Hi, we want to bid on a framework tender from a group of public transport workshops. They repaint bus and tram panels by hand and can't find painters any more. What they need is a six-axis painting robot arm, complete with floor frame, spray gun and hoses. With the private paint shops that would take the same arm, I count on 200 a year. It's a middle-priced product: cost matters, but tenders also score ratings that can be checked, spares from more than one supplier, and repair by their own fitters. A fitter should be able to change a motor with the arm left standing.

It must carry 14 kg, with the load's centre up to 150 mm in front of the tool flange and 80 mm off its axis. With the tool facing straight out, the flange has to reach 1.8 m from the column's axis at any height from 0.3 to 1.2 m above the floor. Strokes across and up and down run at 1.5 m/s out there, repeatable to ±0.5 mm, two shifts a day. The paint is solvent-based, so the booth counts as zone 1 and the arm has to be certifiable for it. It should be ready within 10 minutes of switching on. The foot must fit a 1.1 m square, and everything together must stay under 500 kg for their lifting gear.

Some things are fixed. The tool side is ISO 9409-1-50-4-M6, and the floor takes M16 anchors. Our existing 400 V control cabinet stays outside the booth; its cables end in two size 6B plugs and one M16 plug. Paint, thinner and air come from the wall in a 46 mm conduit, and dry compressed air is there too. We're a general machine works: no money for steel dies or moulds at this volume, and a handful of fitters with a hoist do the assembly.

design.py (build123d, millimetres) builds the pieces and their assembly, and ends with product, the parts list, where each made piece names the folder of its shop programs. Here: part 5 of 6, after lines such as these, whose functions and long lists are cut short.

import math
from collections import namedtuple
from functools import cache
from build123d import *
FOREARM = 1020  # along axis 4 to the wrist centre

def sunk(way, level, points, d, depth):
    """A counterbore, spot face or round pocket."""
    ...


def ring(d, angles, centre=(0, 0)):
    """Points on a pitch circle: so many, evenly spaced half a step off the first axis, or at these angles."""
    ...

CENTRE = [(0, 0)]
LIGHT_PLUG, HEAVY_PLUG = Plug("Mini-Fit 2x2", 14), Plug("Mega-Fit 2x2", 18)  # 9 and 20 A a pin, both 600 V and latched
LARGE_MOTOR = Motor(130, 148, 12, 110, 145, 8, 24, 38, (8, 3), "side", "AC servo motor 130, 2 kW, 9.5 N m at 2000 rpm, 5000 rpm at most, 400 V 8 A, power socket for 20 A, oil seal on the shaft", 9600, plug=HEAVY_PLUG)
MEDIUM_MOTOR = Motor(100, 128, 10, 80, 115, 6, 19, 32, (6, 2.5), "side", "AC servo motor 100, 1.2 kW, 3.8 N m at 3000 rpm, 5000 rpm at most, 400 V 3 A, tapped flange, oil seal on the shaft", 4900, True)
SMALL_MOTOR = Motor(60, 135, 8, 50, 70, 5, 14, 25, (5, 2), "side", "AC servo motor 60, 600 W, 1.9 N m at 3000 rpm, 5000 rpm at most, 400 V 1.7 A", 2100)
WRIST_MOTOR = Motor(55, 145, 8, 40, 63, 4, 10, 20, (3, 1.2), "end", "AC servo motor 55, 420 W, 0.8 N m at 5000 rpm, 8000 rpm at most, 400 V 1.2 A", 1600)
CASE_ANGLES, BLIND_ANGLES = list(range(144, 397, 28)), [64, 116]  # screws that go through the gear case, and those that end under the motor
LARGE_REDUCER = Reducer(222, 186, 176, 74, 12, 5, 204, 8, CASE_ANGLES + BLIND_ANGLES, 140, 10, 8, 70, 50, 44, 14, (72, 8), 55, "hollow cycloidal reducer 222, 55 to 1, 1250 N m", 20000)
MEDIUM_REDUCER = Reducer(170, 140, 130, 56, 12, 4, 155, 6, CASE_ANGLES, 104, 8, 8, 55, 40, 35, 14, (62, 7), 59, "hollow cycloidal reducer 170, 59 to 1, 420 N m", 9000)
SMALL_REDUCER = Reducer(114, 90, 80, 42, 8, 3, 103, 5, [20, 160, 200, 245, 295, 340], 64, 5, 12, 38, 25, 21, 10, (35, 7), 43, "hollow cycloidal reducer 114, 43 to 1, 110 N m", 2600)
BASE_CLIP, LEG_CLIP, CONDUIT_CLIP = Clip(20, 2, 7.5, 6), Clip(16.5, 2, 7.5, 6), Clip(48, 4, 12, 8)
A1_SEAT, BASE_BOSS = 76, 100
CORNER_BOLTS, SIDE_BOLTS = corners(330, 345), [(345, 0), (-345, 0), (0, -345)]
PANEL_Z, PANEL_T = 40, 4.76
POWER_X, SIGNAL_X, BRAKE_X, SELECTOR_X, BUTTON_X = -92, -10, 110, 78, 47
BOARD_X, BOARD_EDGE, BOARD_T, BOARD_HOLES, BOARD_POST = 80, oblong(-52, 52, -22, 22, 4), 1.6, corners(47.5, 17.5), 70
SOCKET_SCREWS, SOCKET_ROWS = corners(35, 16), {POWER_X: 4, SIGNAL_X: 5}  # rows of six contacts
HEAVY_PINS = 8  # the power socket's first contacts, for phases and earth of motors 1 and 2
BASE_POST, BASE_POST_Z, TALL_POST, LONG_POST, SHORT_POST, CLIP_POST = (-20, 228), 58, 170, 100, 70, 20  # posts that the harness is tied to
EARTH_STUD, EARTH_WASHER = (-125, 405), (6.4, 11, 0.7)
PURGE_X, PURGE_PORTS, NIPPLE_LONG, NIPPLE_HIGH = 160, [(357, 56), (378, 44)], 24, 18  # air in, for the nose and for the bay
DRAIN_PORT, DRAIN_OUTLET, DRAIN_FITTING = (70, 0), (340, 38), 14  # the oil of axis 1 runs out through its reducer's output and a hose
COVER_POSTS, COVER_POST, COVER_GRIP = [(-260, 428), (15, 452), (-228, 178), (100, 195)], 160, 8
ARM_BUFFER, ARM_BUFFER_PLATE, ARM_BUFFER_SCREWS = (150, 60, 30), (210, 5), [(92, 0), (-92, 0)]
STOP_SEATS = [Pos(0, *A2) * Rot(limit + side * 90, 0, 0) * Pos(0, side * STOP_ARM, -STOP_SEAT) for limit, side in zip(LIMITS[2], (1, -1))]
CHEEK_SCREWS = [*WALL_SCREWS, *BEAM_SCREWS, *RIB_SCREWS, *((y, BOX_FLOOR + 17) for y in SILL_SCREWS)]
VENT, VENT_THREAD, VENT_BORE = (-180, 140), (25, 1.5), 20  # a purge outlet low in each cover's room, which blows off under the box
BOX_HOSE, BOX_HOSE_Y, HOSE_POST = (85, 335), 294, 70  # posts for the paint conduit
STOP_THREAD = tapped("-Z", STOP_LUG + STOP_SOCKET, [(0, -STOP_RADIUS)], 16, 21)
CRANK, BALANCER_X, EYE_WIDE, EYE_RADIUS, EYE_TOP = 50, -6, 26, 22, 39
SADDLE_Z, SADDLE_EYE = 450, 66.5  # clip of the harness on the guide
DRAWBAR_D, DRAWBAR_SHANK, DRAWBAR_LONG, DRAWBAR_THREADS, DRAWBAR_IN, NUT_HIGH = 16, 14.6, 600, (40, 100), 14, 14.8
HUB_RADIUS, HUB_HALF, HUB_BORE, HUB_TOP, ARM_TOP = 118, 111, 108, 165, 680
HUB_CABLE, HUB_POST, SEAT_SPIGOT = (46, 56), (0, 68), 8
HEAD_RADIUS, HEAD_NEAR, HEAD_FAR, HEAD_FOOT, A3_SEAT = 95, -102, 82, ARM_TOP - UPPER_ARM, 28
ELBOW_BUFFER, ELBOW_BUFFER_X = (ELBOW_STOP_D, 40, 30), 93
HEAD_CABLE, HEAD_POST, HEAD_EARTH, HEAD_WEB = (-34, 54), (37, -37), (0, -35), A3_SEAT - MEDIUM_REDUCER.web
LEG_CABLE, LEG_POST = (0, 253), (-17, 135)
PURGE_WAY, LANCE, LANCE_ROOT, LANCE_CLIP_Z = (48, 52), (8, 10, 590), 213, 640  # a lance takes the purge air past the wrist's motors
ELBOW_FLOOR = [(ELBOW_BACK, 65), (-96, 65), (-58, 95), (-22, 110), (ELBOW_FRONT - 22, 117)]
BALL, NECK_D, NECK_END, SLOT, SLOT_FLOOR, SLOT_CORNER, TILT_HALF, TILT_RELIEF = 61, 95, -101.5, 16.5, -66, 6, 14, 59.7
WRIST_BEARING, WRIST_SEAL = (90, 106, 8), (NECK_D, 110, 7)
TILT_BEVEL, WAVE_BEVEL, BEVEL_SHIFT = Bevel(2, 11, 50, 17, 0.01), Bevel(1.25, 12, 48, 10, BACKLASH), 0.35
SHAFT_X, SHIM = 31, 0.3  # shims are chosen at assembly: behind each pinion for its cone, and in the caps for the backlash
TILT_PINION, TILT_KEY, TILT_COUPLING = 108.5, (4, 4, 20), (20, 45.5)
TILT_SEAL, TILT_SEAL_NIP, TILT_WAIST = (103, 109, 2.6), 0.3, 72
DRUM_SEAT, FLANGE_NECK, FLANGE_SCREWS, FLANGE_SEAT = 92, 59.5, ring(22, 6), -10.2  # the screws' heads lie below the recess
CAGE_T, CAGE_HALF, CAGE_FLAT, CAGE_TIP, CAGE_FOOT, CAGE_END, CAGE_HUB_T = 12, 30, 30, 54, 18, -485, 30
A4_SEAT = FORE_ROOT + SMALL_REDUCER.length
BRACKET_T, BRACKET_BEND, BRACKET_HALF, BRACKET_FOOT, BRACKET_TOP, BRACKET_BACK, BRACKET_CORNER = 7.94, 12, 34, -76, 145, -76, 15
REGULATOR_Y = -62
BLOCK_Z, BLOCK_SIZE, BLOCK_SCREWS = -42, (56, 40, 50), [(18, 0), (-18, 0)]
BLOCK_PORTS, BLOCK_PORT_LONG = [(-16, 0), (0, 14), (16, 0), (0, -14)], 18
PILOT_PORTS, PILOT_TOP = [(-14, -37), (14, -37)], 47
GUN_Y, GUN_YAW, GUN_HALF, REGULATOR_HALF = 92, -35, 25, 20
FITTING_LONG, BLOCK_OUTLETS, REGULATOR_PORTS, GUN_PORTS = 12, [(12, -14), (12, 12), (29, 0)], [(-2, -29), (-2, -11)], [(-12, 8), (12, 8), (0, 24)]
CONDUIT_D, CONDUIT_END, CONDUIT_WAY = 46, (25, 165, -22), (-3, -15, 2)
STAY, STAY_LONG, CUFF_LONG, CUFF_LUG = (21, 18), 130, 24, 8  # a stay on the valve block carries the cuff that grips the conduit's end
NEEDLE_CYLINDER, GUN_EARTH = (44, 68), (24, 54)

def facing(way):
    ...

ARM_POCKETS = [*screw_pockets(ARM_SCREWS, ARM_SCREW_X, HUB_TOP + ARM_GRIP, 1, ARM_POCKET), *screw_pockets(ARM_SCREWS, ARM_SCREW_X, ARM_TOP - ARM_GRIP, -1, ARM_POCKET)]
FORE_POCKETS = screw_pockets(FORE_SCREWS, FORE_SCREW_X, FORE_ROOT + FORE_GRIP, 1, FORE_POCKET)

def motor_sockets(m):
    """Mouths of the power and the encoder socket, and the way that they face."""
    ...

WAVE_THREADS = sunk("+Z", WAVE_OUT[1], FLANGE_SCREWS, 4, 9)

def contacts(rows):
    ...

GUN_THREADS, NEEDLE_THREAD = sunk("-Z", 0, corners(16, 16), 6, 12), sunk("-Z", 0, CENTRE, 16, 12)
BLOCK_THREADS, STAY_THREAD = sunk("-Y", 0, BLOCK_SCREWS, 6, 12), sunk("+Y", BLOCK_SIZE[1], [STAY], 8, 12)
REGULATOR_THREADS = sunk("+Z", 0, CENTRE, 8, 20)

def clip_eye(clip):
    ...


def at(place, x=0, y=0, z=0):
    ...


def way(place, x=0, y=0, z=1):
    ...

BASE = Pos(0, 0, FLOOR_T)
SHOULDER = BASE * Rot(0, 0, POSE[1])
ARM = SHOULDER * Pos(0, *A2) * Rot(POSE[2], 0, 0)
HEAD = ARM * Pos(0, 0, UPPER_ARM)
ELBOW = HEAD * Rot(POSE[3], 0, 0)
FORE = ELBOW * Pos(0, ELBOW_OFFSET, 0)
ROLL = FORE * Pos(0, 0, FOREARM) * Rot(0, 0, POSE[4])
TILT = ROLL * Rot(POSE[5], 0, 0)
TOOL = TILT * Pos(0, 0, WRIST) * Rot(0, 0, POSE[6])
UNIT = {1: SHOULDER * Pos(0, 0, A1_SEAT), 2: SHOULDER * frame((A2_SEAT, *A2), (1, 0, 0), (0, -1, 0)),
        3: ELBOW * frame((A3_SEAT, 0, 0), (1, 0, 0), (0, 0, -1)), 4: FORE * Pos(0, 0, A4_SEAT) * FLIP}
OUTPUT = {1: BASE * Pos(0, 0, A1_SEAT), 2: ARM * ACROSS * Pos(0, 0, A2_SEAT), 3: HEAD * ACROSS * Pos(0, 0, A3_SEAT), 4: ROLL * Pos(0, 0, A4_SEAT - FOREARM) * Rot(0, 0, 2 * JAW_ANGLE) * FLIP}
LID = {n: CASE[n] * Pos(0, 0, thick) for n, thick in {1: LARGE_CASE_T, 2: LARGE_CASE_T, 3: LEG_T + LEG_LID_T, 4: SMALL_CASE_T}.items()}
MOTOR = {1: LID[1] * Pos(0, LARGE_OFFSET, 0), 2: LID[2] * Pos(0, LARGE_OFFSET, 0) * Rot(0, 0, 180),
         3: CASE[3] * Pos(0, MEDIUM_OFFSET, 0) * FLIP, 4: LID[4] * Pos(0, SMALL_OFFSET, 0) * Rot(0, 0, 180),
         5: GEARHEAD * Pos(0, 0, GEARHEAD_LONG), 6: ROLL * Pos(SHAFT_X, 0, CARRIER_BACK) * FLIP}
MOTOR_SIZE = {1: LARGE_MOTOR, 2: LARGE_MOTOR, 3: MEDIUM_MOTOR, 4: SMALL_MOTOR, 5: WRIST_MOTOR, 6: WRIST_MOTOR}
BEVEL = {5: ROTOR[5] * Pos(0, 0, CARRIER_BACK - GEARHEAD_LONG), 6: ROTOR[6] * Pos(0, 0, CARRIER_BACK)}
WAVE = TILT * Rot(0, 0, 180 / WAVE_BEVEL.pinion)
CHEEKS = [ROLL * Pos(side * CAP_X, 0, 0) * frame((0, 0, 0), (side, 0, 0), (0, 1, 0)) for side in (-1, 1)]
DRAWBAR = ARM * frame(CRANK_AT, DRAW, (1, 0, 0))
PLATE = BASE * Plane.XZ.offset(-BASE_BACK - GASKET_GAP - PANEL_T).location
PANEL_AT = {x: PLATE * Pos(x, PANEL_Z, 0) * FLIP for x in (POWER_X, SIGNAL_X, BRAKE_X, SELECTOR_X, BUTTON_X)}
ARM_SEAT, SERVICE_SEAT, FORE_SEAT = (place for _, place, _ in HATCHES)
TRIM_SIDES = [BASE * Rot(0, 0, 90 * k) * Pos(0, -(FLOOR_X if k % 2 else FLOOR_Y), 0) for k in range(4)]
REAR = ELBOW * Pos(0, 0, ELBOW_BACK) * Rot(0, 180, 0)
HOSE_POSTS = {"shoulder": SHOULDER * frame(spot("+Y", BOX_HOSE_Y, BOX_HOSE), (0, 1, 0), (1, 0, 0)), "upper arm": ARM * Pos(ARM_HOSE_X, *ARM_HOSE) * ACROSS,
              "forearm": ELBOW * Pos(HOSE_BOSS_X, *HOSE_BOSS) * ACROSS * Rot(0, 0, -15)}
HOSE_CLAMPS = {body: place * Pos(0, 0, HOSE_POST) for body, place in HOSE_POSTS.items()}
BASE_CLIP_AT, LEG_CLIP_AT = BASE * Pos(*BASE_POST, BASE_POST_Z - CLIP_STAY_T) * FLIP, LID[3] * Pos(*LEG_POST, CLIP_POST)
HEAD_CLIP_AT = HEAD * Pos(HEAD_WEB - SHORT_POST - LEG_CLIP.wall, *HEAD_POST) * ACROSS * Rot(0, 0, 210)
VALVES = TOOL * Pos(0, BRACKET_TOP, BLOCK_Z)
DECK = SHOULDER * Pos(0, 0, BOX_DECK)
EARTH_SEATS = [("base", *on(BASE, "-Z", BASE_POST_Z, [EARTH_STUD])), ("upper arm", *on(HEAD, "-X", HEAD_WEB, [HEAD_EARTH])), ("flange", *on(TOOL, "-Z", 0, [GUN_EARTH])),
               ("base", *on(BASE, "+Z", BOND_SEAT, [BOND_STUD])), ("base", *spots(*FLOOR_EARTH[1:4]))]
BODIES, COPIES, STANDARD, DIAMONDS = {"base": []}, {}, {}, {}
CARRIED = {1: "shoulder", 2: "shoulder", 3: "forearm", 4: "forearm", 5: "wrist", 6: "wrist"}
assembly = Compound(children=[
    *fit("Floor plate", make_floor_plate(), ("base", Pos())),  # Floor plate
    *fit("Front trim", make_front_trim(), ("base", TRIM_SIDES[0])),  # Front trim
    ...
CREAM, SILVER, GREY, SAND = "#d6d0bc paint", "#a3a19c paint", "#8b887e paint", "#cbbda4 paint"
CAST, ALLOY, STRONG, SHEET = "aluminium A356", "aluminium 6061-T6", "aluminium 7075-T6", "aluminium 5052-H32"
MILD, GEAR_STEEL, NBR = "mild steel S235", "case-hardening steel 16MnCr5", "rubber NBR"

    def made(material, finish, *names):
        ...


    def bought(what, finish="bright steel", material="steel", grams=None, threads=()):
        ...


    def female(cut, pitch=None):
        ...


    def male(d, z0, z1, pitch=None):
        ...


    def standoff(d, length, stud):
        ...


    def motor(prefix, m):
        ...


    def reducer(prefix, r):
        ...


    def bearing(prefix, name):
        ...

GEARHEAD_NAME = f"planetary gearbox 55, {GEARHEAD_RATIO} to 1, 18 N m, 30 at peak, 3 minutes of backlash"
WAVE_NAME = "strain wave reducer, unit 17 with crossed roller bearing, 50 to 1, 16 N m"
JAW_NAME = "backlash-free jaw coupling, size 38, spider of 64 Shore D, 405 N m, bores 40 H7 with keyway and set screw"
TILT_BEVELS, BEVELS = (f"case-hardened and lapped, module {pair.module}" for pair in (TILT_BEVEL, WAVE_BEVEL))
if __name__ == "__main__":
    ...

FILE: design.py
    pieces = {
        **made(MILD, SAND, "Floor plate", "Front trim", "Right side trim", "Left side trim", "Right rear trim", "Left rear trim"),
        **made(CAST, GREY, "Base", "Forearm nose"),
        **made(CAST, SILVER, "Shoulder box", "Drive cheek", "Arm hub", "Arm head", "Elbow box", "Elbow rear cover", "Leg cover"),
        **made("cast iron EN-GJS-400-15", SILVER, "Idle cheek"),  # ductile: the balancer's pull bends its spigot both ways
        **made(CAST, CREAM, "Drive cover", "Idle cover", "Upper arm", "Forearm"),
        **made(SHEET, GREY, "Connector plate", "Elbow top cover"),
        **made(MILD, GREY, "Base lid"), **made(MILD, SILVER, "Motor lid"),
        **made(SHEET, "#55524a paint", "Rating plate"),
        **made("stainless steel 420", "stainless steel", "Neck sleeve", "Seal track"),
        **made(SHEET, SILVER, "Head cover", "Leg lid"),
        **made(SHEET, "aluminium", "Gun bracket", "Clip stay"),
        **made("stainless steel 304", "stainless steel", "Arm hatch", "Service hatch", "Forearm hatch", "Tool flange"),
        **made(NBR, "black rubber", "Base gasket", "Connector gasket", "Arm hatch gasket", "Service hatch gasket", "Forearm hatch gasket",
               "Head gasket", "Leg gasket", "Elbow top gasket", "Elbow rear gasket", "Motor lid gasket"),
        **made("foam", "black rubber", "Cover gasket", "Cup seal"),  # closed-cell NBR
        **made(ALLOY, SILVER, "Elbow leg", "Roll gear case"),
        **made(ALLOY, "aluminium", "Large gear case", "Cage bar", "Motor carrier", "Bearing ring", "Fork sleeve", "Tilt sleeve", "Purge lance"),
        **made(STRONG, "aluminium", "Drive flange", "Drive tube", "Drive stub", "Cage hub"),
        **made(STRONG, GREY, "Wrist fork", "Tilt body", "Wrist cap", "Drum cap"),
        **made("alloy steel 42CrMo4", "bright steel", "Large wheel", "Large pinion", "Elbow wheel", "Elbow idler", "Elbow pinion", "Roll wheel", "Roll pinion", "Pinion cartridge"),
        **made(GEAR_STEEL, "bright steel", "Crank pin", "Swivel pin", "Wrist axle"),
        **made("steel C45", "blackened steel", "Large cable tube", "Elbow cable tube", "Roll cable tube"),
        **made("alloy steel 42CrMo4", "blackened steel", "Balancer eye", "Shaft coupling", "Gearhead coupling"),
        **made(MILD, "blackened steel", "Spring seat", "Spring guide", "Guide cap", "Stop pin", "Elbow stop pin"),
        **made("spring steel", "blue paint", "Balancer spring"),
        **made("phosphor bronze", "bronze", "Balancer piston"),
        **made("FR4", "green plastic", "Brake board"),
        **{name: {"bought": standard} for name, standard in STANDARD.items()},
        **{name: bought(what) for name, what in DIAMONDS.items()},
        **motor("Large", LARGE_MOTOR), **motor("Elbow", MEDIUM_MOTOR), **motor("Roll", SMALL_MOTOR), **motor("Wrist", WRIST_MOTOR),
        **reducer("Large", LARGE_REDUCER), **reducer("Elbow", MEDIUM_REDUCER), **reducer("Roll", SMALL_REDUCER),
        **bearing("Hub bearing", "thin section ball bearing 150 x 190 x 20, sealed"),
        **bearing("Wrist bearing", "crossed roller bearing 90 x 106 x 8"),
        **bearing("Axle bearing", "ball bearing 17 x 30 x 7, sealed"),
        "Wrist lip seal": bought("shaft seal {} x {} x {} with a PTFE-faced lip".format(*WRIST_SEAL), "black rubber", "rubber FKM"),
        "Tilt seal": bought("spring-energised rotary face seal {} x {} x {}, carbon-filled PTFE".format(*TILT_SEAL), "black plastic", "PTFE") | {"flexible": True},
        "Wrist shim": bought(f"shim ring {WRIST_BEARING[0]} x {NECK_D}, from a set of 0.5 to 0.7 in steps of 0.02"),
        "Jaw hub": bought(JAW_NAME, "aluminium", "aluminium"),
        "Jaw spider": bought(JAW_NAME, "green plastic", "TPU"),
        "Vent valve": bought(f"purge outlet and relief valve M25 x 1.5, bore {VENT_BORE}, opens at 5 mbar, with spark arrestor and bonded seal", "aluminium", "aluminium",
                             threads=male(VENT_THREAD[0], 0, -14, VENT_THREAD[1])),
        "Arm buffer": bought("stop buffer rail, polyurethane of 90 Shore A, {} x {} x {}, on a steel plate {} x {}".format(*ARM_BUFFER, *ARM_BUFFER_PLATE), "black rubber", "rubber", 810),
        "Large output washer": {"bought": "ISO7089 M10"},
        "Elbow output washer": {"bought": "ISO7089 M8"},
        "Idler washer": bought("thrust washer AS2035", material="bearing steel"),
        "Cover washer": bought("sealing ring DIN 7603 A 8 x 14", "copper", "copper"),
        "Base washer": {"bought": "ISO7089 M16"},
        "Earth lock washer": bought("serrated lock washer DIN 6798 A 6.4", "zinc steel"),
        "Drawbar": bought(f"double-end stud M{DRAWBAR_D} x {DRAWBAR_LONG}, class 10.9, reduced shank, threads rolled after hardening", "blackened steel",
                          threads=male(DRAWBAR_D, DRAWBAR_THREADS[0], 0) + male(DRAWBAR_D, DRAWBAR_LONG - DRAWBAR_THREADS[1], DRAWBAR_LONG)),
        "Drawbar nut": {"bought": f"ISO4032 M{DRAWBAR_D}"},
        "Base buffer": bought("polyurethane buffer pad 52 x 24 x 20, 90 Shore A", "black rubber", "rubber"),
        "Elbow buffer": bought("polyurethane buffer sleeve {} x {} x {}, 90 Shore A".format(*ELBOW_BUFFER), "black rubber", "rubber"),
        "Power socket": bought(f"heavy-duty bulkhead connector 6B, modular insert with {HEAVY_PINS} pins of 20 A for 2.5 mm2, {len(contacts(SOCKET_ROWS[POWER_X])) - HEAVY_PINS} pins of 10 A "
                               "and earth, screw-locked, Ex e, 600 V", "grey paint", "aluminium", 190),
        "Encoder socket": bought("heavy-duty bulkhead connector 6B, screened, 30 sockets, screw-locked, Ex e, 50 V 4 A", "grey paint", "aluminium", 190),
        "Brake socket": bought("M16 panel connector, 8 pins, screw-locked, Ex e, 60 V 5 A", "nickel", "brass", 25, male(16, 0, -12, 1)),
        "Brake selector": bought("rotary switch, 1 pole, off and 6 ways, sealed, 125 V 2 A", "black plastic", "PA6", 20, male(10, -PANEL_T, 6, 0.75)),
        "Selector nut": bought("panel nut M10 x 0.75", "nickel", "brass", threads=female(sunk("+Z", 2.5, CENTRE, 10, 2.5), 0.75)),
        "Selector knob": bought("push-on pointer knob for a 6 mm flatted shaft", "black plastic", "ABS"),
        "Release button": bought("push button 16 mm, momentary, sunk in a guard collar, IP65, 125 V 2 A", "stainless steel", "stainless steel", 18, male(16, 0, -14, 1)),
        "Panel nut": bought("panel nut M16 x 1", "nickel", "brass", threads=female(sunk("+Z", 3, CENTRE, 16, 3), 1)),
        "Board standoff": standoff(3, BOARD_POST, 4.5),
        "Cover standoff": standoff(8, COVER_POST, 10),
        "Conduit post": standoff(8, HOSE_POST, 10),
        "Conduit clamp": bought("hinged sliding clamp for conduit of 46 mm", "black plastic", "PA6"),
        "Conduit cuff": bought("gripping end clamp with lug, for conduit of 46 mm", "black plastic", "PA6"),
        "Conduit stay": {**standoff(8, STAY_LONG, 10), "finish": "blackened steel"},
        "Clip post": standoff(6, CLIP_POST, 7),
        "Base cable clip": bought("cable clip, P-shaped, for 20 mm", "black plastic", "PA6"),
        **{f"{link} cable clip": bought("cable clip, P-shaped, for 17 mm", "black plastic", "PA6") for link in ("Leg", "Head")},
        "Saddle clip": bought("self-adhesive cable clip for 17 mm", "black plastic", "PA6"),
        "Lance clip": bought("self-adhesive pipe clip for 10 mm", "black plastic", "PA6"),
        "Tall cable post": standoff(6, TALL_POST, 7),
        "Long cable post": standoff(6, LONG_POST, 7),
        "Short cable post": standoff(6, SHORT_POST, 7),
        "Purge nipple": bought("bulkhead hose fitting M10 x 1 for 6 mm hose, with sealant on its thread", "nickel", "brass", threads=male(10, 0, -14, 1)),
        "Oil plug": bought("magnetic screw plug DIN 908 M10 x 1 with bonded seal", "zinc steel", threads=male(10, 0, -8, 1)),
        "Drain fitting": bought("push-in fitting M10 x 1 for 8 mm hose", "nickel", "brass", threads=male(10, 0, -8, 1)),
        "Drain valve": bought("self-closing bulkhead drain valve M10 x 1 for 8 mm hose", "nickel", "brass", threads=male(10, 0, -14, 1)),
        "Nose plug": bought("set screw with flat point M6 x 6, with sealant on its thread", "blackened steel", threads=male(6, 0, -6)),
        "Eye bearing": bought("needle bearing HK2526", material="bearing steel"),
        "Swivel bearing": bought("sealed needle bearing HK2520", material="bearing steel"),
        "Cartridge front bearing": bought("needle bearing HK1512", material="bearing steel"),
        "Cartridge thrust bearing": bought("combined needle and thrust ball bearing NX12, 12 x 21 x 18", material="bearing steel"),
        **{name: bought(f"shim ring DIN 988 {size} x {SHIM}") for name, size in (("Cartridge shim", "15 x 21"), ("Pinion shim", "13 x 19"), ("Axle shim", "22 x 30"))},
        "Idler bearing": bought("needle bearing HK2020", material="bearing steel"),
        "Pinion bearing": bought("combined needle and thrust ball bearing NX10, 10 x 19 x 18", material="bearing steel"),
        "Idler pin": bought("hardened dowel pin ISO 8734 20 x 36", material="bearing steel"),
        "Drive key": bought("parallel key DIN 6885 A 8 x 7 x 22"),
        "Pinion key": bought("parallel key DIN 6885 A 3 x 3 x 12"),
        "Tilt pinion key": bought("parallel key DIN 6885 A {} x {} x {}".format(*TILT_KEY)),
        "Tilt bevel pinion": bought(f"bevel pinion on a stepped shaft, {TILT_BEVEL.pinion} teeth, {TILT_BEVELS}"),
        "Long bevel pinion": bought(f"bevel pinion on a long shaft, {WAVE_BEVEL.pinion} teeth, {BEVELS}"),
        "Short bevel pinion": bought(f"bevel pinion on a short shaft, {WAVE_BEVEL.pinion} teeth, {BEVELS}"),
        "Crown wheel": bought(f"bevel gear, {TILT_BEVEL.crown} teeth, {TILT_BEVELS}"),
        "Double crown wheel": bought(f"back-to-back bevel gear, 2 x {WAVE_BEVEL.crown} teeth, {BEVELS}"),
        "Gearhead case": bought(GEARHEAD_NAME, "blackened steel", grams=520),
        "Gearhead output": bought(GEARHEAD_NAME, grams=170),
        "Gearhead sun": bought(GEARHEAD_NAME, grams=60),
        "Wave housing": bought(WAVE_NAME, grams=420),
        "Wave generator": bought(WAVE_NAME, grams=70),
        "Wave output": bought(WAVE_NAME, grams=190, threads=female(WAVE_THREADS)),
        "Spray gun": bought("automatic air spray gun", "stainless steel", "aluminium", 750, female(GUN_THREADS) + female(NEEDLE_THREAD, 1)),
        "Needle cylinder": bought("air cylinder with stroke adjuster for a spray gun's needle, M16 x 1", "black paint", "aluminium", 150, male(16, 0, 10, 1)),
        "Colour valve block": bought("colour change valve block, air-piloted, with hose fittings", "stainless steel", "stainless steel", 700, female(BLOCK_THREADS) + female(STAY_THREAD)),
        "Paint regulator": bought("paint pressure regulator", "black plastic", "acetal (POM)", 220, female(REGULATOR_THREADS)),
    }
    pieces["Stop pin"]["threads"], pieces["Shoulder box"]["threads"] = male(16, 4, 18), female(STOP_THREAD)
    pieces["Elbow motor stator"]["threads"] = female(sunk("-Z", 0, ring(MEDIUM_MOTOR.pcd, 4), MEDIUM_MOTOR.screw, MEDIUM_MOTOR.flange))

    # Order of assembly
    def some(name, first=1, last=None):
        return COPIES[name][first - 1:last]

    def locating(joint, k=1):
        return [f"{joint} dowel-{k}", f"{joint} diamond pin-{k}"]

    def put(copies, place=None, side="+Z", travel=60):
        copies = [copies] if isinstance(copies, str) else copies
        return {"put": copies, "from": way(place, *facing(side)), "travel": travel} if place else {"put": copies}

    def group(name, *steps):
        return {"group": name, "steps": list(steps)}

    def pocketed(copies, place, sides, lift):
        """Screws that are laid against the tube, then go straight down their pockets and holes."""
        return [{"put": [copy], "path": [way(place, 0, 0, lift), way(place, *facing(side) * 70)]} for copy, side in zip(copies, sides)]

    ARM_SIDES, FORE_SIDES = ([side for side, _, _ in pockets] for pockets in (ARM_POCKETS, FORE_POCKETS))

    PREFIX = {1: "Large", 2: "Large", 3: "Elbow", 4: "Roll", 5: "Wrist", 6: "Wrist"}

    def of(n, part):
        return f"{PREFIX[n]} {part}-{2 if n in (2, 6) else 1}"

    def set_of(n, part, count):
        return some(f"{PREFIX[n]} {part}", *((count + 1, 2 * count) if n in (2, 6) else (1, count)))

    def motor_parts(n):
        return [of(n, f"motor {part}") for part in ("stator", "rotor", "brake", "encoder")]

    def reducer_parts(n):
        return [of(n, f"reducer {part}") for part in ("case", "output", "input")]

    def motor_steps(n):
        return [group(f"motor {n}", put(motor_parts(n)), put(of(n, "pinion"), MOTOR[n], "-Z")),
                put(f"@motor {n}", MOTOR[n], travel=90), put(set_of(n, "motor screw", 4), MOTOR[n], "-Z" if MOTOR_SIZE[n].tapped else "+Z", 170)]

    def tube_steps(n):
        return [put(of(n, "cable tube"), UNIT[n], "-Z", 140), *(put(bush, UNIT[n], side) for bush, side in zip(set_of(n, "tube bush", 2), ("+Z", "-Z")))]

    def unit_steps(n):
        return [put(reducer_parts(n)), *tube_steps(n), put(of(n, "O-ring"), UNIT[n]), put(of(n, "wheel"), UNIT[n]),
                put(of(n, "gear case"), UNIT[n]), put(of(n, "lip seal"), UNIT[n]), *motor_steps(n)]

    def large_unit_steps(n, post):
        return [*unit_steps(n), put(set_of(n, "blind screw", 2), UNIT[n], "-Z", 100), put(f"Oil plug-{4 * n}", UNIT[n], "+Y"),
                put([*some("Oil plug", 4 * n - 3, 4 * n - 1), *locating("Large case", n), post], UNIT[n], travel=170)]

    def large_screws(n):
        return [*set_of(n, "case screw", len(CASE_ANGLES)), *set_of(n, "tail screw", 2)]

    def pinion_group(k, pinion, place):
        return group(f"pinion {k}", put(pinion), put(f"Pinion bearing-{k}", place), put(f"Pinion shim-{k}", place), put(f"Pinion key-{k}", place, "+X"))

    def closed(gasket, cover, screws, place, side, travel=60):
        return [put(copies, place, side, travel) for copies in (gasket, cover, screws)]

    shoulder_steps = [
        put("Shoulder box-1"), put("Stop pin-1", SHOULDER, "-Z", 110),
        *(put(copies, SHOULDER * seat) for k, seat in enumerate(STOP_SEATS, 1) for copies in (f"Arm buffer-{k}", some("Arm buffer screw", 2 * k - 1, 2 * k))),
        group("unit 1", *large_unit_steps(1, "Tall cable post-1")),
        put("@unit 1", SHOULDER, "-Z", 300), put(large_screws(1), SHOULDER, "-Z", 160), *closed("Motor lid gasket-1", "Motor lid-1", some("Motor lid screw"), DECK, "+Z"),
        group("foot", put("Base-1"), put(some("Base buffer"), BASE), put([*some("Purge nipple", 1, 2), "Drain valve-1"], BASE, "+X"),
              put("Purge nipple-4", BASE, "-X"), put(["Clip stay-1", "Earth lock washer-1", "Drain fitting-1"], BASE, "-Z", 80),
              put(["Base cable clip-1", *some("Clip stay screw")], BASE, "-Z", 80), put(["Clip screw-1", "Earth screw-1"], BASE, "-Z", 80)),
        put("@foot", BASE, "-Z"), *(put(set_of(1, f"output {part}", LARGE_REDUCER.out_count), BASE, "-Z", 110) for part in ("washer", "screw")),
        put(some("Cheek dowel", 1, 2), SHOULDER, "+X"), put(some("Cheek dowel", 3), SHOULDER, "-X"),
        group("unit 2", *large_unit_steps(2, "Long cable post-1"), put("Drive cheek-1", UNIT[2], travel=220),
              put(large_screws(2), UNIT[2], "-Z", 160), put("Cup seal-1", UNIT[2], "-Z"), put("Arm hub-1", UNIT[2], "-Z", 100),
              *(put(set_of(2, f"output {part}", LARGE_REDUCER.out_count), UNIT[2], "-Z", 200) for part in ("washer", "screw"))),
        put("@unit 2", SHOULDER, "+X", 520), put([*some("Cheek screw", 1, len(CHEEK_SCREWS)), "Long cable post-2"], SHOULDER, "+X", 100),
        group("eye", put("Balancer eye-1"), put("Eye bearing-1", SHOULDER, "+X"), put("Crank pin-1", SHOULDER, "+X", 80)),
        group("idle side", put("Idle cheek-1"), put(["Hub bearing inner ring-1", "Hub bearing outer ring-1"], SHOULDER, "+X", 110), put("@eye", SHOULDER, "+X"),
              put("Crank pin screw-1", SHOULDER, "-X", 120)),
        put("@idle side", SHOULDER, "-X", 420), put(some("Cheek screw", len(CHEEK_SCREWS) + 1), SHOULDER, "-X", 100)]
    arm_steps = [
        put("Drawbar-1", DRAWBAR, travel=120), put(some("Drawbar nut", 1, 2), DRAWBAR, travel=DRAWBAR_LONG), put("Spring seat-1", ARM, travel=580),
        put("Balancer spring-1", ARM, travel=460), group("piston", put("Balancer piston-1"), put("Swivel pin-1", ARM, "+X", 110),
                                                         put("Swivel bearing-1", ARM, "+X"), put("Swivel bearing-2", ARM, "-X")), put("@piston", DRAWBAR, travel=140),
        put("Drawbar nut-3", DRAWBAR, travel=110), put("Drawbar nut-4", DRAWBAR, travel=110), group("guide", put("Spring guide-1"), put("Guide cap-1", ARM)), put("@guide", ARM, travel=490),
        put([*locating("Arm"), "Tall cable post-2"], ARM, travel=520), put("Saddle clip-1", ARM, "+Y", 30),
        put("Upper arm-1", ARM, travel=570), *pocketed(some("Arm screw", 1, 12), ARM, ARM_SIDES, 60), put("Rating plate-1", ARM, "-X"), put(locating("Arm", 2), ARM),
        group("head", put("Arm head-1"), put("Short cable post-1", HEAD, "-X", 110),
              group("elbow stop", put("Elbow stop pin-1"), put("Elbow buffer-1", HEAD, "-X", 130)), put("@elbow stop", HEAD, "+X", 100),
              put("Earth lock washer-2", HEAD, "-X", 110), put("Earth screw-2", HEAD, "-X", 110)),
        put("@head", ARM), *pocketed(some("Arm screw", 13), ARM, ARM_SIDES, -60)]
    elbow_steps = [
        put("Elbow box-1"), put(locating("Leg"), ELBOW, "+X"),
        {"put": ["Purge nipple-3"], "path": [way(ELBOW, 0, 0, -50), way(ELBOW, -50, 0, 0), way(ELBOW, 0, 80, 0)]},
        group("unit 3", put(reducer_parts(3)), *tube_steps(3), put("Elbow O-ring-1", UNIT[3]), put("Elbow leg-1", UNIT[3]),
              put(some("Elbow case screw"), UNIT[3], "-Z", 100), *motor_steps(3), put(["Elbow wheel-1", "Idler pin-1"], UNIT[3]), put("Idler washer-1", UNIT[3]),
              group("idler", put("Elbow idler-1"), put("Idler bearing-1", UNIT[3])), put("@idler", UNIT[3]), put("Idler washer-2", UNIT[3]),
              put("Leg lid-1", UNIT[3]), put(["Elbow lip seal-1", *some("Leg lid screw"), *some("Oil plug", 9), "Clip post-1"], UNIT[3]),
              put("Leg cable clip-1", UNIT[3]), put("Clip screw-2", UNIT[3])),
        put("@unit 3", ELBOW, "+X", 190), put(some("Leg screw"), ELBOW, "+X", 110), put(locating("Forearm"), FORE),
        group("unit 4", *unit_steps(4), put("Long cable post-3", UNIT[4], travel=150), put(some("Roll case screw"), FORE),
              group("drive tube", put("Drive tube-1"), put(some("Drive key", 1, 2), OUTPUT[4], "+X"), put("Drive flange-1", ROLL, "-Z")),
              put(some("Roll output dowel"), FORE), put("@drive tube", FORE), put(some("Roll output screw"), FORE, travel=200), put("Jaw hub-1", FORE), put("Jaw spider-1", FORE)),
        put("@unit 4", FORE, travel=190), put("Purge lance-1", FORE)]
    wrist_steps = [
        put("Wrist fork-1"), {"put": ["Crown wheel-1"], "path": [way(TILT, 15, 0, 0), way(ROLL, 0, 0, 120)]},  # through the slot, into the cheek's undercut, where it lies back until its screws draw it on
        *({"put": [copy], "path": [way(ROLL, x, 0, 0), way(ROLL, 0, 0, 130)]} for copy, x in zip(some("Seal track"), (10, -10))), put("Neck sleeve-1", ROLL, "-Z"),
        group("tilt", put("Tilt body-1"), pinion_group(2, "Short bevel pinion-1", WAVE), put("@pinion 2", TILT, travel=80), put("Tilt sleeve-1", TILT),
              put(["Wave housing-1", "Wave generator-1", "Wave output-1"], TILT), put("Drum cap-1", TILT), put(some("Drum screw"), TILT),
              group("tool flange", put("Tool flange-1"), put("Flange dowel-1", TOOL)),  # pressed in while the flange lies on an anvil, which spares the strain wave unit's bearing
              put("@tool flange", TILT), put(some("Flange screw"), TILT), put("Tilt seal-1", TILT, "-X"), put("Tilt seal-2", TILT, "+X")),
        put("@tilt", TILT, travel=130), put(locating("Crown"), TILT, "-X"), put(some("Crown screw"), TILT, "-X"),
        group("crown", put("Double crown wheel-1"), put("Idler bearing-2", TILT, "+X")), put("@crown", TILT, "+X"), put("Wrist axle-1", TILT, "+X", 110),
        *(put([f"Axle bearing inner ring-{k}", f"Axle bearing outer ring-{k}"], cheek) for k, cheek in enumerate(CHEEKS, 1)),  # pressed on while an anvil reaches the axle's other end
        *(put(copies, cheek) for k, cheek in enumerate(CHEEKS, 1) for copies in (f"Axle shim-{k}", f"Wrist cap-{k}", some("Wrist cap screw", 6 * k - 5, 6 * k))),
        pinion_group(1, "Long bevel pinion-1", BEVEL[6]), put("@pinion 1", BEVEL[6], travel=130), put("Fork sleeve-1", BEVEL[6], travel=100), put("Shaft coupling-1", BEVEL[6], travel=90),
        group("cartridge", put("Pinion cartridge-1"), *(put(f"{name}-1", BEVEL[5], "-Z", 80) for name in ("Cartridge shim", "Cartridge thrust bearing", "Cartridge front bearing", "Tilt bevel pinion")),
              put("Tilt pinion key-1", BEVEL[5]), put("Gearhead coupling-1", BEVEL[5])), put("@cartridge", BEVEL[5], travel=130),
        group("nose", put("Forearm nose-1"), put("Nose plug-1", FORE, "-X"), put("Wrist lip seal-1", FORE), put(["Wrist bearing inner ring-1", "Wrist bearing outer ring-1"], FORE, "-Z", 100),
              put("Bearing ring-1", FORE, "-Z", 90), put(some("Bearing ring screw"), FORE, "-Z", 90)),
        put("@nose", FORE, "-Z", 70), put([*locating("Carrier"), "Wrist shim-1"], ROLL, "-Z", 90), put("Motor carrier-1", ROLL, "-Z", 90), put(some("Carrier screw"), ROLL, "-Z", 100),
        put(["Gearhead case-1", "Gearhead output-1", "Gearhead sun-1"], ROLL, "-Z", 70),
        put(motor_parts(6), ROLL, "-Z", 100), put(some("Wrist motor screw"), ROLL, "-Z", 170),
        put(motor_parts(5), ROLL, "-Z", 130), put(some("Gearhead screw"), ROLL, "-Z", 240),
        put(some("Cage dowel", 1, 2), ROLL, "-Z", 250), put(some("Cage bar"), ROLL, "-Z", 250), put(some("Cage foot screw"), ROLL, "-Z", 400), put(some("Cage dowel", 3), ROLL, "-Z"),
        group("cage hub", put("Drive stub-1"), put(some("Drive key", 3), ROLL, "+X"), put("Cage hub-1", ROLL), put("Short cable post-2", ROLL)), put("@cage hub", ROLL, "-Z", 90),
        put(some("Cage hub screw"), ROLL, "-Z", 110), put("Jaw hub-2", ROLL, "-Z")]
    panel_steps = [
        put("Connector plate-1"), put(["Power socket-1", "Encoder socket-1", "Brake socket-1", "Release button-1"], PLATE, "-Z"), put(some("Socket screw"), PLATE, "-Z"),
        put(["Brake selector-1", *some("Panel nut")], PLATE), put("Selector nut-1", PLATE, "-Z"), put("Selector knob-1", PLATE, "-Z"),
        put(some("Board standoff"), PLATE), put("Brake board-1", PLATE), put(some("Board screw"), PLATE)]
    cover_steps = [
        *closed("Base gasket-1", "Base lid-1", some("Base lid screw"), BASE, "-Z"),
        put("Vent valve-1", SHOULDER, "+X"), put("Vent valve-2", SHOULDER, "-X"),
        put(some("Cover standoff", 1, 4), SHOULDER, "+X", 300), put(some("Cover standoff", 5), SHOULDER, "-X", 300),
        *closed("Cover gasket-1", "Drive cover-1", some("Cover washer", 1, 4), SHOULDER, "+X", 260), put(some("Cover screw", 1, 4), SHOULDER, "+X", 80),
        *closed("Cover gasket-2", "Idle cover-1", some("Cover washer", 5), SHOULDER, "-X", 260), put(some("Cover screw", 5), SHOULDER, "-X", 80),
        *(step for name, place, screws in (("Arm", ARM_SEAT, (1, 8)), ("Service", SERVICE_SEAT, (9, 24)), ("Forearm", FORE_SEAT, (25, 32)))
          for step in closed(f"{name} hatch gasket-1", f"{name} hatch-1", some("Hatch screw", *screws), place, "+Z", 30)),
        *closed("Head gasket-1", "Head cover-1", some("Head cover screw"), HEAD, "-X"),
        *closed("Leg gasket-1", "Leg cover-1", some("Leg cover screw"), ELBOW, "+X", 80),
        *closed("Elbow top gasket-1", "Elbow top cover-1", some("Top cover screw"), ELBOW, "+Y"),
        *closed("Elbow rear gasket-1", "Elbow rear cover-1", some("Rear cover screw"), REAR, "+Z", 160)]
    TRIM_STRIPS = ["Front trim-1"], ["Right side trim-1", "Left side trim-1"], ["Right rear trim-1", "Left rear trim-1"], ["Right side trim-2", "Left side trim-2"]

    order = [
        put("Floor plate-1"), put(some("Base dowel"), BASE, travel=80),
        group("robot", *shoulder_steps, *arm_steps,
              group("elbow", *elbow_steps), put("@elbow", ELBOW, "+X", 230), *(put(some(f"Elbow output {part}"), HEAD, "-X", 140) for part in ("washer", "screw")),
              put("Head cable clip-1", HEAD, "-X"), put("Clip screw-3", HEAD, "-X"),
              group("forearm", put("Forearm-1"), {"put": ["Lance clip-1"], "path": [way(FORE, -45, -45, 0), way(FORE, 0, 0, 250)]}),
              put("@forearm", FORE, travel=600), *pocketed(some("Forearm screw"), FORE, FORE_SIDES, 60), put(locating("Nose"), FORE),
              group("wrist", *wrist_steps), put("@wrist", FORE, travel=420), put(some("Nose screw"), FORE, travel=110),
              put("Connector gasket-1", BASE, "+Y"), group("panel", *panel_steps), put("@panel", BASE, "+Y", 100), put(some("Connector plate screw"), BASE, "+Y"),
              *cover_steps),
        put("@robot", BASE, travel=80), put(some("Base washer", 1, 4), BASE), put(some("Corner bolt"), BASE, travel=700),
        *({"put": [copy], "path": [[0, 0, 65], [x / 15, y / 15, 0], [0, 0, 40], [x / 2, y / 2, 0]]}
          for copies in (some("Base washer", 5), some("Side bolt")) for copy, (x, y) in zip(copies, SIDE_BOLTS)),
        *(put(copies, side, "-Y", 150) for k, (side, strips) in enumerate(zip(TRIM_SIDES, TRIM_STRIPS)) for copies in (strips, some("Trim screw", 4 * k + 1, 4 * k + 4))),
        *(put(f"Earth {part}-{k}", seat) for k, (_, seat) in enumerate(EARTH_SEATS[3:], 4) for part in ("lock washer", "screw")),
        group("tool", put("Gun bracket-1"), put("Colour valve block-1", TOOL, "+Y"), put(some("Bracket screw", 9), TOOL, "-Y"), put("Spray gun-1", TOOL),
              put(some("Bracket screw", 5, 8), TOOL, "-Z", 110), put("Paint regulator-1", TOOL, "-Y"), put("Regulator screw-1", TOOL),
              *(put(copy, TOOL, "-Z", 90) for copy in ("Earth lock washer-3", "Earth screw-3", "Needle cylinder-1")),
              *(put(copy, TOOL, "+Y") for copy in ("Conduit stay-1", "Conduit cuff-1", "Conduit clamp screw-4"))),
        put("@tool", TOOL, travel=120), put(some("Bracket screw", 1, 4), TOOL),
        *(put(f"Conduit {part}-{k}", place) for k, place in enumerate(HOSE_POSTS.values(), 1) for part in ("post", "clamp", "clamp screw"))]

    pressed = [*((of(n, "wheel"), of(n, "reducer input")) for n in UNIT),  # keyed, and shrunk on warm
               *((of(n, "cable tube"), link) for n, link in zip(UNIT, ("Base-1", "Arm hub-1", "Arm head-1", "Drive tube-1"))),
               *((bush, of(n, "cable tube")) for n in UNIT for bush in set_of(n, "tube bush", 2)),
               *((of(n, "lip seal"), "Leg lid-1" if n == 3 else of(n, "gear case")) for n in UNIT),
               *((dowel, host) for name, host in (("Base dowel", "Floor plate-1"), ("Cheek dowel", "Shoulder box-1"), ("Arm dowel", "Upper arm-1"), ("Leg dowel", "Elbow box-1"),
                                                  ("Forearm dowel", "Elbow box-1"), ("Nose dowel", "Forearm-1"), ("Flange dowel", "Tool flange-1"),
                                                  ("Crown dowel", "Tilt body-1"), ("Carrier dowel", "Wrist fork-1"), ("Roll output dowel", "Roll reducer output-1"))
                 for dowel in COPIES[name] + COPIES.get(name.replace("dowel", "diamond pin"), [])),
               *((dowel, of(n, "gear case")) for n in (1, 2) for dowel in locating("Large case", n)), *zip(some("Cage dowel"), 2 * some("Cage bar")),
               *((copy, "Balancer piston-1") for copy in some("Swivel bearing")), *((f"Cartridge {part} bearing-1", "Pinion cartridge-1") for part in ("front", "thrust")),
               ("Gearhead coupling-1", "Tilt bevel pinion-1"), ("Shaft coupling-1", "Long bevel pinion-1"),
               ("Selector knob-1", "Brake selector-1"), ("Crank pin-1", "Idle cheek-1"), ("Eye bearing-1", "Balancer eye-1"), ("Spring seat-1", "Arm hub-1"),
               ("Hub bearing inner ring-1", "Idle cheek-1"), ("Idler pin-1", "Elbow leg-1"),
               ("Idler bearing-1", "Elbow idler-1"), ("Idler bearing-2", "Double crown wheel-1"), ("Drive tube-1", "Drive flange-1"),
               ("Drive tube-1", "Jaw hub-1"), ("Drive stub-1", "Jaw hub-2"), ("Drive stub-1", "Cage hub-1"),  # keyed, and shrunk on warm
               ("Wrist lip seal-1", "Forearm nose-1"), ("Wrist axle-1", "Tilt body-1"),
               *(pair for k in (1, 2) for pair in ((f"Axle bearing inner ring-{k}", "Wrist axle-1"), (f"Axle bearing outer ring-{k}", f"Wrist cap-{k}")))]

    retained = [*((of(n, "pinion"), of(n, "motor rotor")) for n in UNIT), ("Spring guide-1", "Spring seat-1"), ("Drawbar-1", "Balancer eye-1"),  # anaerobic compound
                ("Pinion bearing-1", "Wrist fork-1"), ("Pinion bearing-2", "Tilt body-1"), ("Gearhead coupling-1", "Gearhead output-1"), ("Hub bearing outer ring-1", "Arm hub-1"),
                ("Purge lance-1", "Roll gear case-1"), ("Nose plug-1", "Forearm nose-1"), *((copy, "Wrist fork-1") for copy in ("Neck sleeve-1", *some("Seal track")))]
    stuck = [("Cover gasket-1", "Drive cheek-1"), ("Cover gasket-2", "Idle cheek-1"), ("Elbow buffer-1", "Elbow stop pin-1"),
             ("Cup seal-1", "Large gear case-2"), ("Cup seal-1", "Drive cheek-1"), ("Saddle clip-1", "Spring guide-1"), ("Lance clip-1", "Forearm-1"),
             ("Rating plate-1", "Upper arm-1"), *((copy, "Base-1") for copy in some("Base buffer"))]

    def hinge(name, parent, child, place, side="+Z"):
        return {"name": name, "type": "hinge", "on": parent, "moves": child, "at": at(place), "axis": way(place, *facing(side))}

    LINKS = ["base", "shoulder", "upper arm", "forearm", "wrist", "tilt", "flange"]
    AXES = {1: (UNIT[1], "+Z"), 2: (UNIT[2], "+Z"), 3: (UNIT[3], "+Z"), 4: (ROLL * Pos(0, 0, NECK_END), "+Z"), 5: (TILT, "+X"), 6: (TILT * Pos(0, 0, DRUM_SEAT), "+Z")}
    TILT_RATIO, BEVEL_RATIO = (pair.crown / pair.pinion for pair in (TILT_BEVEL, WAVE_BEVEL))
    # Ratios 157, 157, 134, 74, 114 and 50. Axes 1 to 4 are rated by their motors, at 75 to 80% efficiency, axis 5 by its bevel teeth
    # and axis 6 by its strain wave unit. The balancer adds 550 N m to axis 2 with the upper arm level. The drives' screws are class 12.9.
    # Rated torques hold up to the motors' rated speeds; the top speeds are for short moves. Axes 1 to 3 run in oil; axis 4 and the wrist are packed with grease.
    RATINGS = {1: (1190, 2500, 165), 2: (1190, 2500, 150), 3: (400, 1000, 190), 4: (105, 270, 295), 5: (54, 90, 260), 6: (16, 34, 440)}

    def couple(follows, drive, ratio, *between, unit=False):
        return {"follows": follows, "drive": drive, "ratio": ratio, "between": list(between), **({"unit": True} if unit else {})}

    # Supplies, all from the controller's cabinet, whose stop circuit cuts the drives and drops the brakes:
    #   400 V from six servo drives, 8 + 8 + 3 + 1.7 + 1.2 + 1.2 A rated, which the drives limit to 17 + 17 + 7.5 + 4.4 + 1.6 + 1.6 A at peak: power socket,
    #     three wires to each motor, in 600 V plugs that they share with earth alone. Pins, wires and plugs bear the peak; motors 1 and 2 have the 20 A pins and plugs
    #   earth: a wire to each motor, and so to the link that carries it, and one each to the screws in the base and in the arm head;
    #     base and floor plate also have a lead of 10 mm2 each from an outside screw to the booth's earth bar, which stays when the plugs are pulled
    #   24 V 3 A from six brake outputs: brake socket, brake board, two wires to each brake in its encoder's plug; selector, out of its off position, and button free one brake by hand
    #   5 V 0.15 A and RS-485 from each drive's encoder input: encoder socket, a screened cable to each encoder, its screen on a pin of its own in every plug
    #   purge air at 2 bar: 100 l/min by hose and lance to the nose, back over the wrist's motors and through the links, and 60 l/min into the bay and up axis 1.
    #     It leaves through both shoulder covers by their vent valves: five changes of 160 l in 5 min at under 10 mbar, with one valve alone too
    PHASES = {1: ("2.5 mm2 PTFE", 8), 2: ("2.5 mm2 PTFE", 8), 3: ("AWG18", 3), 4: ("AWG22", 1.7), 5: ("AWG22", 1.2), 6: ("AWG22", 1.2)}
    BRAKE_AMPS = {1: 0.8, 2: 0.8, 3: 0.5, 4: 0.3, 5: 0.3, 6: 0.3}
    ENCODER_PLUG = "CLIK-Mate 2x4"

    def end(copy, by, place, point, out, row, **more):
        return {"on": copy, "by": by, "at": at(place, *point), "out": way(place, *out), "row": way(place, *row), **more}

    def motor_ends(n):
        power, signal, out = motor_sockets(MOTOR_SIZE[n])
        row, step = ((1, 0, 0), {"after": "@cage hub"}) if CARRIED[n] == "wrist" else ((0, 1, 0), {})
        return {f"{kind}{n}": end(of(n, "motor encoder"), plug, MOTOR[n], point, out, row, keyed=f"by length, and tagged {n}", fitted_in_place=True, **step)
                for kind, plug, point in (("motor", MOTOR_SIZE[n].plug.name, power), ("encoder", ENCODER_PLUG, signal))}

    def insert_end(copy, x):
        pins = {str(k): at(PANEL_AT[x], *point, -14) for k, point in enumerate(contacts(SOCKET_ROWS[x]), 1)}
        pins |= {f"PE{k}": at(PANEL_AT[x], u, 0, -14) for k, u in enumerate((-23, 23), 1)}
        return end(copy, "spring", PANEL_AT[x], (0, 0, -14), (0, 0, -1), (1, 0, 0), pins=pins)  # crimped contacts and two earth screws

    def hold(place, point, along, **how):
        return {"at": at(place, *point), "along": way(place, *along), **how}

    def tied(*run):
        return {"via": list(run), "cover": "ties"}

    def sleeved(*run):
        return {"via": list(run), "cover": "braid"}

    def via(place, *points):
        return [at(place, *p) for p in points]

    # Plugs under the elbow's top cover part the wrist's harness from the arm's; each passes through the cable tube of axis 4
    LINK_PLUGS = {"link5": (LIGHT_PLUG.name, -28, 165, 120), "link6": (LIGHT_PLUG.name, -44, 170, 130), "links": ("CLIK-Mate 2x7", -62, 180, 140)}  # plug, x, both tails

    def link_ends(sense, other):
        return {name: {"by": plug, "body": "forearm", "at": at(ELBOW, x, 265, 5), "out": way(ELBOW, 0, 0, sense), "row": way(ELBOW, 1, 0, 0),
                       "mates": f"{other}.{name}", "keyed": "tagged", "after": "Nose screw-1"} for name, (plug, x, *_) in LINK_PLUGS.items()}

    def motor_pins(n, link=False):
        """Phases and earth in the power plug, then the brake's pair in the signal plug."""
        power, signal, first = (f"link{n}", "links", 2 * n + 1) if link else (f"motor{n}", f"encoder{n}", 7)
        return [*(f"{power}.{k}" for k in range(1, 5)), f"{signal}.{first}", f"{signal}.{first + 1}"]

    def motor_wires(n, sources, pins):
        size, amps = PHASES[n]
        cores = [*((f"{phase}{n}", f"{size} {colour} flex 600 V", amps) for phase, colour in zip("UVW", ("brown", "black", "grey"))), ("PE", f"{size} green-yellow flex 600 V"),
                 (f"BRAKE{n}", "AWG24 red PTFE flex", BRAKE_AMPS[n]), ("GND", "AWG24 blue PTFE flex", BRAKE_AMPS[n])]
        return [[net, source, pin, *wire] for source, pin, (net, *wire) in zip(sources, pins, cores)]

    def encoder_cable(n, start, skipped, finish, passed=0):
        cores = ("5V_", "red", 0.06), ("0V_", "blue", 0.06), ("DATA_A", "white", 0.02), ("DATA_B", "brown", 0.02), ("SCREEN", "screen", 0)
        return {"kind": "2x2x0.08 screened FEP robot cable", "d": 3.5, "from": start, "to": finish,
                "cores": [[f"{net}{n}", str(skipped + k), str(passed + k), colour, amps] for k, (net, colour, amps) in enumerate(cores, 1)]}

    # Through each joint the wires lie loose and greased in a braided sleeve. Their holds are closed with the joint in the middle of its range,
    # which keeps the twist on the axis within the encoder cables' 570 degrees a metre. A cord, laid in as the links go on, draws the harness through.
    # Loops in the bay let the connector plate come out 100 with its board, which is clear of the base after 71
    arm_harness = {
        "name": "Arm", "after": "Nose screw-1",
        "ends": {"power": insert_end("Power socket-1", POWER_X), "signal": insert_end("Encoder socket-1", SIGNAL_X),
                 "brakes": {"board": "Brake board-1", "ref": "J2"},
                 "earth": end("Earth screw-1", "ring M6", BASE, (*EARTH_STUD, BASE_POST_Z), (0, -1, 0), (0, 0, -1)),
                 "bond": end("Earth screw-2", "ring M6", HEAD, (HEAD_WEB, *HEAD_EARTH), (0, 0, -1), (-1, 0, 0)),
                 "air": end("Purge nipple-1", "fitting", BASE, (PURGE_X - NIPPLE_LONG, *PURGE_PORTS[0]), (-1, 0, 0), (0, 1, 0)),
                 "vent": end("Purge nipple-3", "fitting", FORE, (*PURGE_WAY, ELBOW_FLOOR[-1][0] - NIPPLE_HIGH), (0, 0, -1), (0, 1, 0)),
                 **{name: spec for n in UNIT for name, spec in motor_ends(n).items()}, **link_ends(-1, "Wrist")},
        "holds": {"base": hold(BASE_CLIP_AT, clip_eye(BASE_CLIP), (0, 1, 0), by="Base cable clip-1"),
                  "turret": hold(LID[1], (0, -27, TALL_POST - 36), (0, 0, 1), tie="Tall cable post-1"),
                  "cheek": hold(SHOULDER, (180, 60, 378), (1, 0, 0), tie="Long cable post-2"),
                  "shoulder": hold(LID[2], (0, -29, 80), (0, 0, -1), tie="Long cable post-1"),
                  "hub": hold(ARM, (14, 68, HUB_TOP + TALL_POST - 10), (0, 0, 1), tie="Tall cable post-2"),
                  "guide": hold(ARM, (BALANCER_X, SADDLE_EYE, SADDLE_Z), (0, 0, 1), by="Saddle clip-1"),
                  "head": hold(HEAD_CLIP_AT, clip_eye(LEG_CLIP), (0, 1, 0), by="Head cable clip-1"),
                  "leg": hold(LEG_CLIP_AT, clip_eye(LEG_CLIP), (0, 1, 0), by="Leg cable clip-1"),
                  "elbow": hold(ELBOW, (25, 253, 0), (-1, 0, 0))},
        "runs": [tied("power", 370, *via(BASE, (-98, 385, 30), (-122, 320, 20), (-95, 275, 20), (-62, 305, 20), (-30, 335, 22), (0, 295, 32)), "base"),
                 tied("signal", 340, *via(BASE, (-18, 405, 38), (-58, 375, 42), (-35, 345, 44), (25, 350, 44), (55, 320, 32), (18, 285, 38)), "base"),
                 tied("brakes", 345, *via(BASE, (35, 418, 32), (12, 392, 20), (40, 355, 16), (62, 320, 15), (45, 285, 16), (8, 270, 26)), "base"),
                 tied("power", 240, *via(BASE, (-88, 390, 52), (-82, 345, 54), (-108, 330, 54)), "earth"),
                 ["air", 226, *via(BASE, (70, 350, 57), (18, 305, 54)), "base"],
                 sleeved("base", 518, *via(BASE, (0, 70, 38), (0, 15, 44), (0, 0, 85)), *via(LID[1], (0, 0, 0)), "turret"),
                 tied("turret", 300, *via(SHOULDER, (25, -32, 364), (55, -22, 342), (75, 15, 326), (112, 55, 345)), "cheek"),
                 tied("cheek", 235, *via(SHOULDER, (225, 90, 355), (190, 123, 332)), "motor1"),
                 ["cheek", 260, *via(SHOULDER, (230, 70, 345), (200, 95, 315), (140, 101, 325)), "encoder1"],
                 tied("cheek", 235, *via(SHOULDER, (270, 40, 385), (300, -20, 425)), "motor2"),
                 ["cheek", 225, *via(SHOULDER, (270, 35, 375), (300, -20, 410)), "encoder2"],
                 tied("cheek", 400, *via(SHOULDER, (235, 30, 385), (240, -30, 440), (275, -70, 510), (295, -125, 560)), "shoulder"),
                 sleeved("shoulder", 565, *via(LID[2], (0, 0, 0)), *via(ARM, (60, 0, 0), (24, 22, 22), (23, 52, 52), (24, 60, 95), (40, 57, 125), (*HUB_CABLE, HUB_TOP)), "hub"),
                 tied("hub", 132, "guide", 352, *via(HEAD, (-35, 60, HEAD_FOOT - 30), (*HEAD_CABLE, HEAD_FOOT + 15)), "head"),
                 sleeved("head", 385, *via(HEAD, (HEAD_WEB - 42, 4, -8), (HEAD_WEB, 0, 0)), *via(LID[3], (0, 0, -15), (0, 30, 27)), "leg"),
                 ["head", 140, *via(HEAD, (HEAD_WEB - 52, 30, -78), (HEAD_WEB - 20, 10, -88)), "bond"],
                 tied("leg", 244, *via(LID[3], (0, 222, 30), (*LEG_CABLE, -5), (*LEG_CABLE, -50)), "elbow"),
                 tied("elbow", 250, *via(ELBOW, (-40, 253, -25), (-56, 235, -90), (-56, 195, -105)), "motor3"),
                 ["elbow", 265, *via(ELBOW, (-35, 255, -30), (-50, 245, -95), (-56, 205, -120)), "encoder3"],
                 tied("elbow", 225, *via(ELBOW, (-45, 250, 30), (-68, 215, 75), (-70, 175, 85)), "motor4"),
                 ["elbow", 245, *via(ELBOW, (-40, 250, 35), (-68, 220, 85), (-72, 185, 90)), "encoder4"],
                 ["elbow", 200, *via(ELBOW, (-2, 256, 28), (20, 258, 90)), "vent"],
                 *(["elbow", tail, *via(ELBOW, (2, 257, -25), (x / 2, 263, -68)), name] for name, (_, x, tail, _) in LINK_PLUGS.items())],
        "wires": [["PE", "power.PE1", "earth.1", "2.5 mm2 green-yellow flex"], ["PE", "power.PE2", "bond.1", "AWG18 green-yellow flex"],
                  *(wire for n in MOTOR for wire in motor_wires(n, [*(f"power.{4 * n - k}" for k in (3, 2, 1, 0)), f"brakes.{n}", f"brakes.{n + 6}"],
                                                                motor_pins(n, n not in UNIT)))],
        "cables": [*(encoder_cable(n, "signal", 5 * n - 5, *([f"encoder{n}"] if n in UNIT else ["links", 5 * n - 25])) for n in MOTOR),
                   {"kind": "PU hose 6x4 blue", "d": 6, "from": "air", "to": "vent"}]}
    wrist_harness = {
        "name": "Wrist", "after": "Nose screw-1",
        "ends": {**link_ends(1, "Arm"), **motor_ends(5), **motor_ends(6)},
        "holds": {"roll": hold(LID[4], (0, -28, LONG_POST - 6), (0, 0, -1), tie="Long cable post-3"),
                  "wrist": hold(ROLL, (-13, 10, CAGE_END + SHORT_POST - 8), (0, 0, 1), tie="Short cable post-2", after="@cage hub")},
        "runs": [*([name, tail, "roll"] for name, (*_, tail) in LINK_PLUGS.items()),
                 sleeved("roll", 530, *via(LID[4], (0, 0, 0)), *via(FORE, (0, 0, A4_SEAT + 20), (0, 0, FOREARM + CAGE_END - 15)), "wrist"),
                 *(["wrist", length, f"{kind}{n}"] for n, length in ((5, 72), (6, 140)) for kind in ("motor", "encoder"))],
        "wires": [wire for n in BEVEL for wire in motor_wires(n, motor_pins(n, True), motor_pins(n))],
        "cables": [encoder_cable(n, "links", 5 * n - 25, f"encoder{n}") for n in BEVEL]}
    panel_harnesses = [
        {"name": name, "after": "Board screw-1",
         "ends": {"board": {"board": "Brake board-1", "ref": ref}, "panel": end(f"{name}-1", "solder", PANEL_AT[x], (0, 0, -deep), (0, 0, -1), (1, 0, 0),
                                                                                pins={str(k): at(PANEL_AT[x], *p, -deep) for k, p in enumerate(ring(pins, len(nets)), 1)})},
         "runs": [["board", 52, "panel"]],
         "wires": [[net, f"board.{k}", f"panel.{k}", f"AWG22 {'blue' if net == 'GND' else 'red'} flex", 3 if net == "GND" else 0.8] for k, net in enumerate(nets, 1)]}
        for name, ref, x, deep, pins, nets in (("Brake socket", "J1", BRAKE_X, 16, 10, [*(f"OUT{n}" for n in MOTOR), "+24V", "GND"]),
                                               ("Brake selector", "J3", SELECTOR_X, PANEL_T + 14, 18, [*(f"BRAKE{n}" for n in MOTOR), "RELEASE"]),
                                               ("Release button", "J4", BUTTON_X, 22, 8, ["RELEASE", "FUSED"]))]

    def side_ports(copy, place, face, points):
        return [end(copy, "fitting", place, (face + FITTING_LONG, *point), (1, 0, 0), (0, 1, 0)) for point in points]

    def hose(name, d, inlet, length, outlet, *points):
        return {"name": name, "after": "@tool", "ends": {"in": inlet, "out": outlet}, "runs": [["in", length, *points, "out"]],
                "cables": [{"kind": f"antistatic PTFE hose {d}x{d - 2} black", "d": d, "from": "in", "to": "out"}]}

    def conduit_mouth(x, z):
        return {"by": "open", "body": "flange", "at": at(VALVES, *Vector(CONDUIT_END) + Vector(x, 0, z)), "out": way(VALVES, *Vector(CONDUIT_WAY).normalized())}

    def supply(medium, d, port, top):
        """A hose's last stretch, from the mouth of the conduit."""
        return hose(f"{medium} supply", d, conduit_mouth(0.8 * port[0], 0.8 * max(port[1], -14)),
                    174 - top, end("Colour valve block-1", "fitting", VALVES, (port[0], top, port[1]), (0, 1, 0), (1, 0, 0)))

    VALVE_PAINT, VALVE_AIR, VALVE_TRIGGER = side_ports("Colour valve block-1", VALVES, BLOCK_SIZE[0] / 2, BLOCK_OUTLETS)
    REGULATOR_IN, REGULATOR_OUT = side_ports("Paint regulator-1", TOOL * Pos(0, REGULATOR_Y, 0), REGULATOR_HALF, REGULATOR_PORTS)
    GUN_PAINT, GUN_AIR, GUN_TRIGGER = side_ports("Spray gun-1", TOOL * Pos(0, GUN_Y, BRACKET_T), GUN_HALF, GUN_PORTS)
    tool_hoses = [
        *(supply(medium, d, port, BLOCK_SIZE[1] + BLOCK_PORT_LONG) for (medium, d), port in zip((("Paint", 10), ("Air", 10), ("Thinner", 10), ("Trigger", 6)), BLOCK_PORTS)),
        *(supply(f"{medium} pilot", 4, port, PILOT_TOP) for medium, port in zip(("Paint", "Thinner"), PILOT_PORTS)),
        hose("Regulator feed", 6, VALVE_PAINT, 290, REGULATOR_IN, *via(TOOL, (76, 115, -48), (72, -20, -28))),
        hose("Gun paint", 6, REGULATOR_OUT, 215, GUN_PAINT, *via(TOOL, (70, 10, 2))),
        hose("Gun air", 6, VALVE_AIR, 130, GUN_AIR, *via(TOOL, (78, 131, -8))),
        hose("Gun trigger", 6, VALVE_TRIGGER, 185, GUN_TRIGGER, *via(TOOL, (96, 133, -5)))]
    gun_earth = {  # runs on in the conduit to the booth's earth bar
        "name": "Gun earth", "after": "@tool",
        "ends": {"conduit": conduit_mouth(12, 12), "bracket": end("Earth screw-3", "ring M6", TOOL, (*GUN_EARTH, 0), (1, 0, 0), (0, 0, -1))},
        "runs": [["conduit", 290, *via(TOOL, (42, 200, -22), (46, 135, -10), (60, 80, -5)), "bracket"]],
        "wires": [["PE", "conduit.1", "bracket.1", "4 mm2 green-yellow flex"]]}
    earth_leads = [  # run on to the booth's earth bar
        {"name": f"{name} earth", "after": screw,
         "ends": {"screw": end(screw, "ring M6", Pos(), at(seat), out, way(seat)), "bar": {"by": "open", "at": [x, 580, 5], "out": [0, -1, 0]}},
         "runs": [["screw", length, "bar"]], "wires": [["PE", "screw.1", "bar.1", "10 mm2 green-yellow flex"]]}
        for name, screw, (_, seat), out, x, length in zip(("Base", "Floor"), some("Earth screw", 4), EARTH_SEATS[3:], ((0, 1, 0), (1, 0, 0)), (-145, -80), (200, 165))]
    oil_drain = {
        "name": "Oil drain", "after": "Large output screw-1",
        "ends": {"port": end("Drain fitting-1", "fitting", BASE, (*DRAIN_PORT, A1_SEAT - LARGE_REDUCER.web - DRAIN_FITTING), (0, 0, -1), (0, 1, 0)),
                 "valve": end("Drain valve-1", "fitting", BASE, (PURGE_X - NIPPLE_LONG, *DRAIN_OUTLET), (-1, 0, 0), (0, 1, 0))},
        "runs": [["port", 415, *via(BASE, (70, 45, 13), (72, 180, 13), (78, 300, 22)), "valve"]],
        "cables": [{"kind": "PU hose 8x6 black", "d": 8, "from": "port", "to": "valve"}]}
    harnesses = [arm_harness, wrist_harness, *panel_harnesses, *tool_hoses, gun_earth, *earth_leads, oil_drain]

    def clamped(body, sense=1):
        return [body, at(HOSE_CLAMPS[body], *clip_eye(CONDUIT_CLIP)), way(HOSE_CLAMPS[body], 0, sense, 0)]

    def led(body, place, *stations):
        return [[body, at(place, *point), way(place, *Vector(heading).normalized())] for point, heading in stations]

    # Paint, thinner and air run in one corrugated conduit from the booth's wall to the colour valves. The cuff on the tool takes its pull, and it slides in its
    # other clamps. As in any outside dress, its loops serve the cell's spraying paths, not the bare arm's whole range on axes 1, 4 and 6.
    paint_conduit = {"d": CONDUIT_D, "finish": "black plastic", "through": [
        *led("base", Pos(), ((-90, 650, 560), (-3, 0, 1)), ((-265, 650, 578), (-3, 0, -2)), ((-300, 650, 440), (1, 0, -10)), ((-211, 650, 164), (1, 0, -2)), ((-70, 590, 60), (2, -2, 0))),
        clamped("shoulder", -1), *led("shoulder", SHOULDER, ((170, 385, 680), (0, 0, 1)), ((180, 303, 762), (0, -1, 0)), ((190, 218, 650), (0, 0, -1)),
                                      ((195, 135, 545), (0, -1, 0)), ((190, 52, 625), (0, 0, 1))),
        clamped("upper arm"), *led("forearm", ELBOW, ((205, 140, -120), (0, 2, 1)), ((212, 182, 45), (0, 1, 6))), clamped("forearm"),
        *led("forearm", ELBOW, ((184, 360, 284), (0, 3, 2)), ((168, 504, 352), (-1, 4, 3)), ((112, 588, 514), (-3, 0, 10)), ((72, 491, 689), (-2, -9, 15))),
        *led("flange", VALVES, (CONDUIT_END, CONDUIT_WAY))]}

    product = {
        "name": "Six-axis painting robot",
        "yearly": 200,
        "pieces": pieces,
        "bodies": BODIES,
        # Screws are set with thread locker, which also seals those that reach oil or the outside. Bare joint faces of gear cases,
        # motors, caps and links get liquid gasket. Neither is listed
        "joins": [*([a, b, "press"] for a, b in pressed), *([a, b, "glue"] for a, b in retained + stuck),
                  ["Guide cap-1", "Spring guide-1", "weld"]],
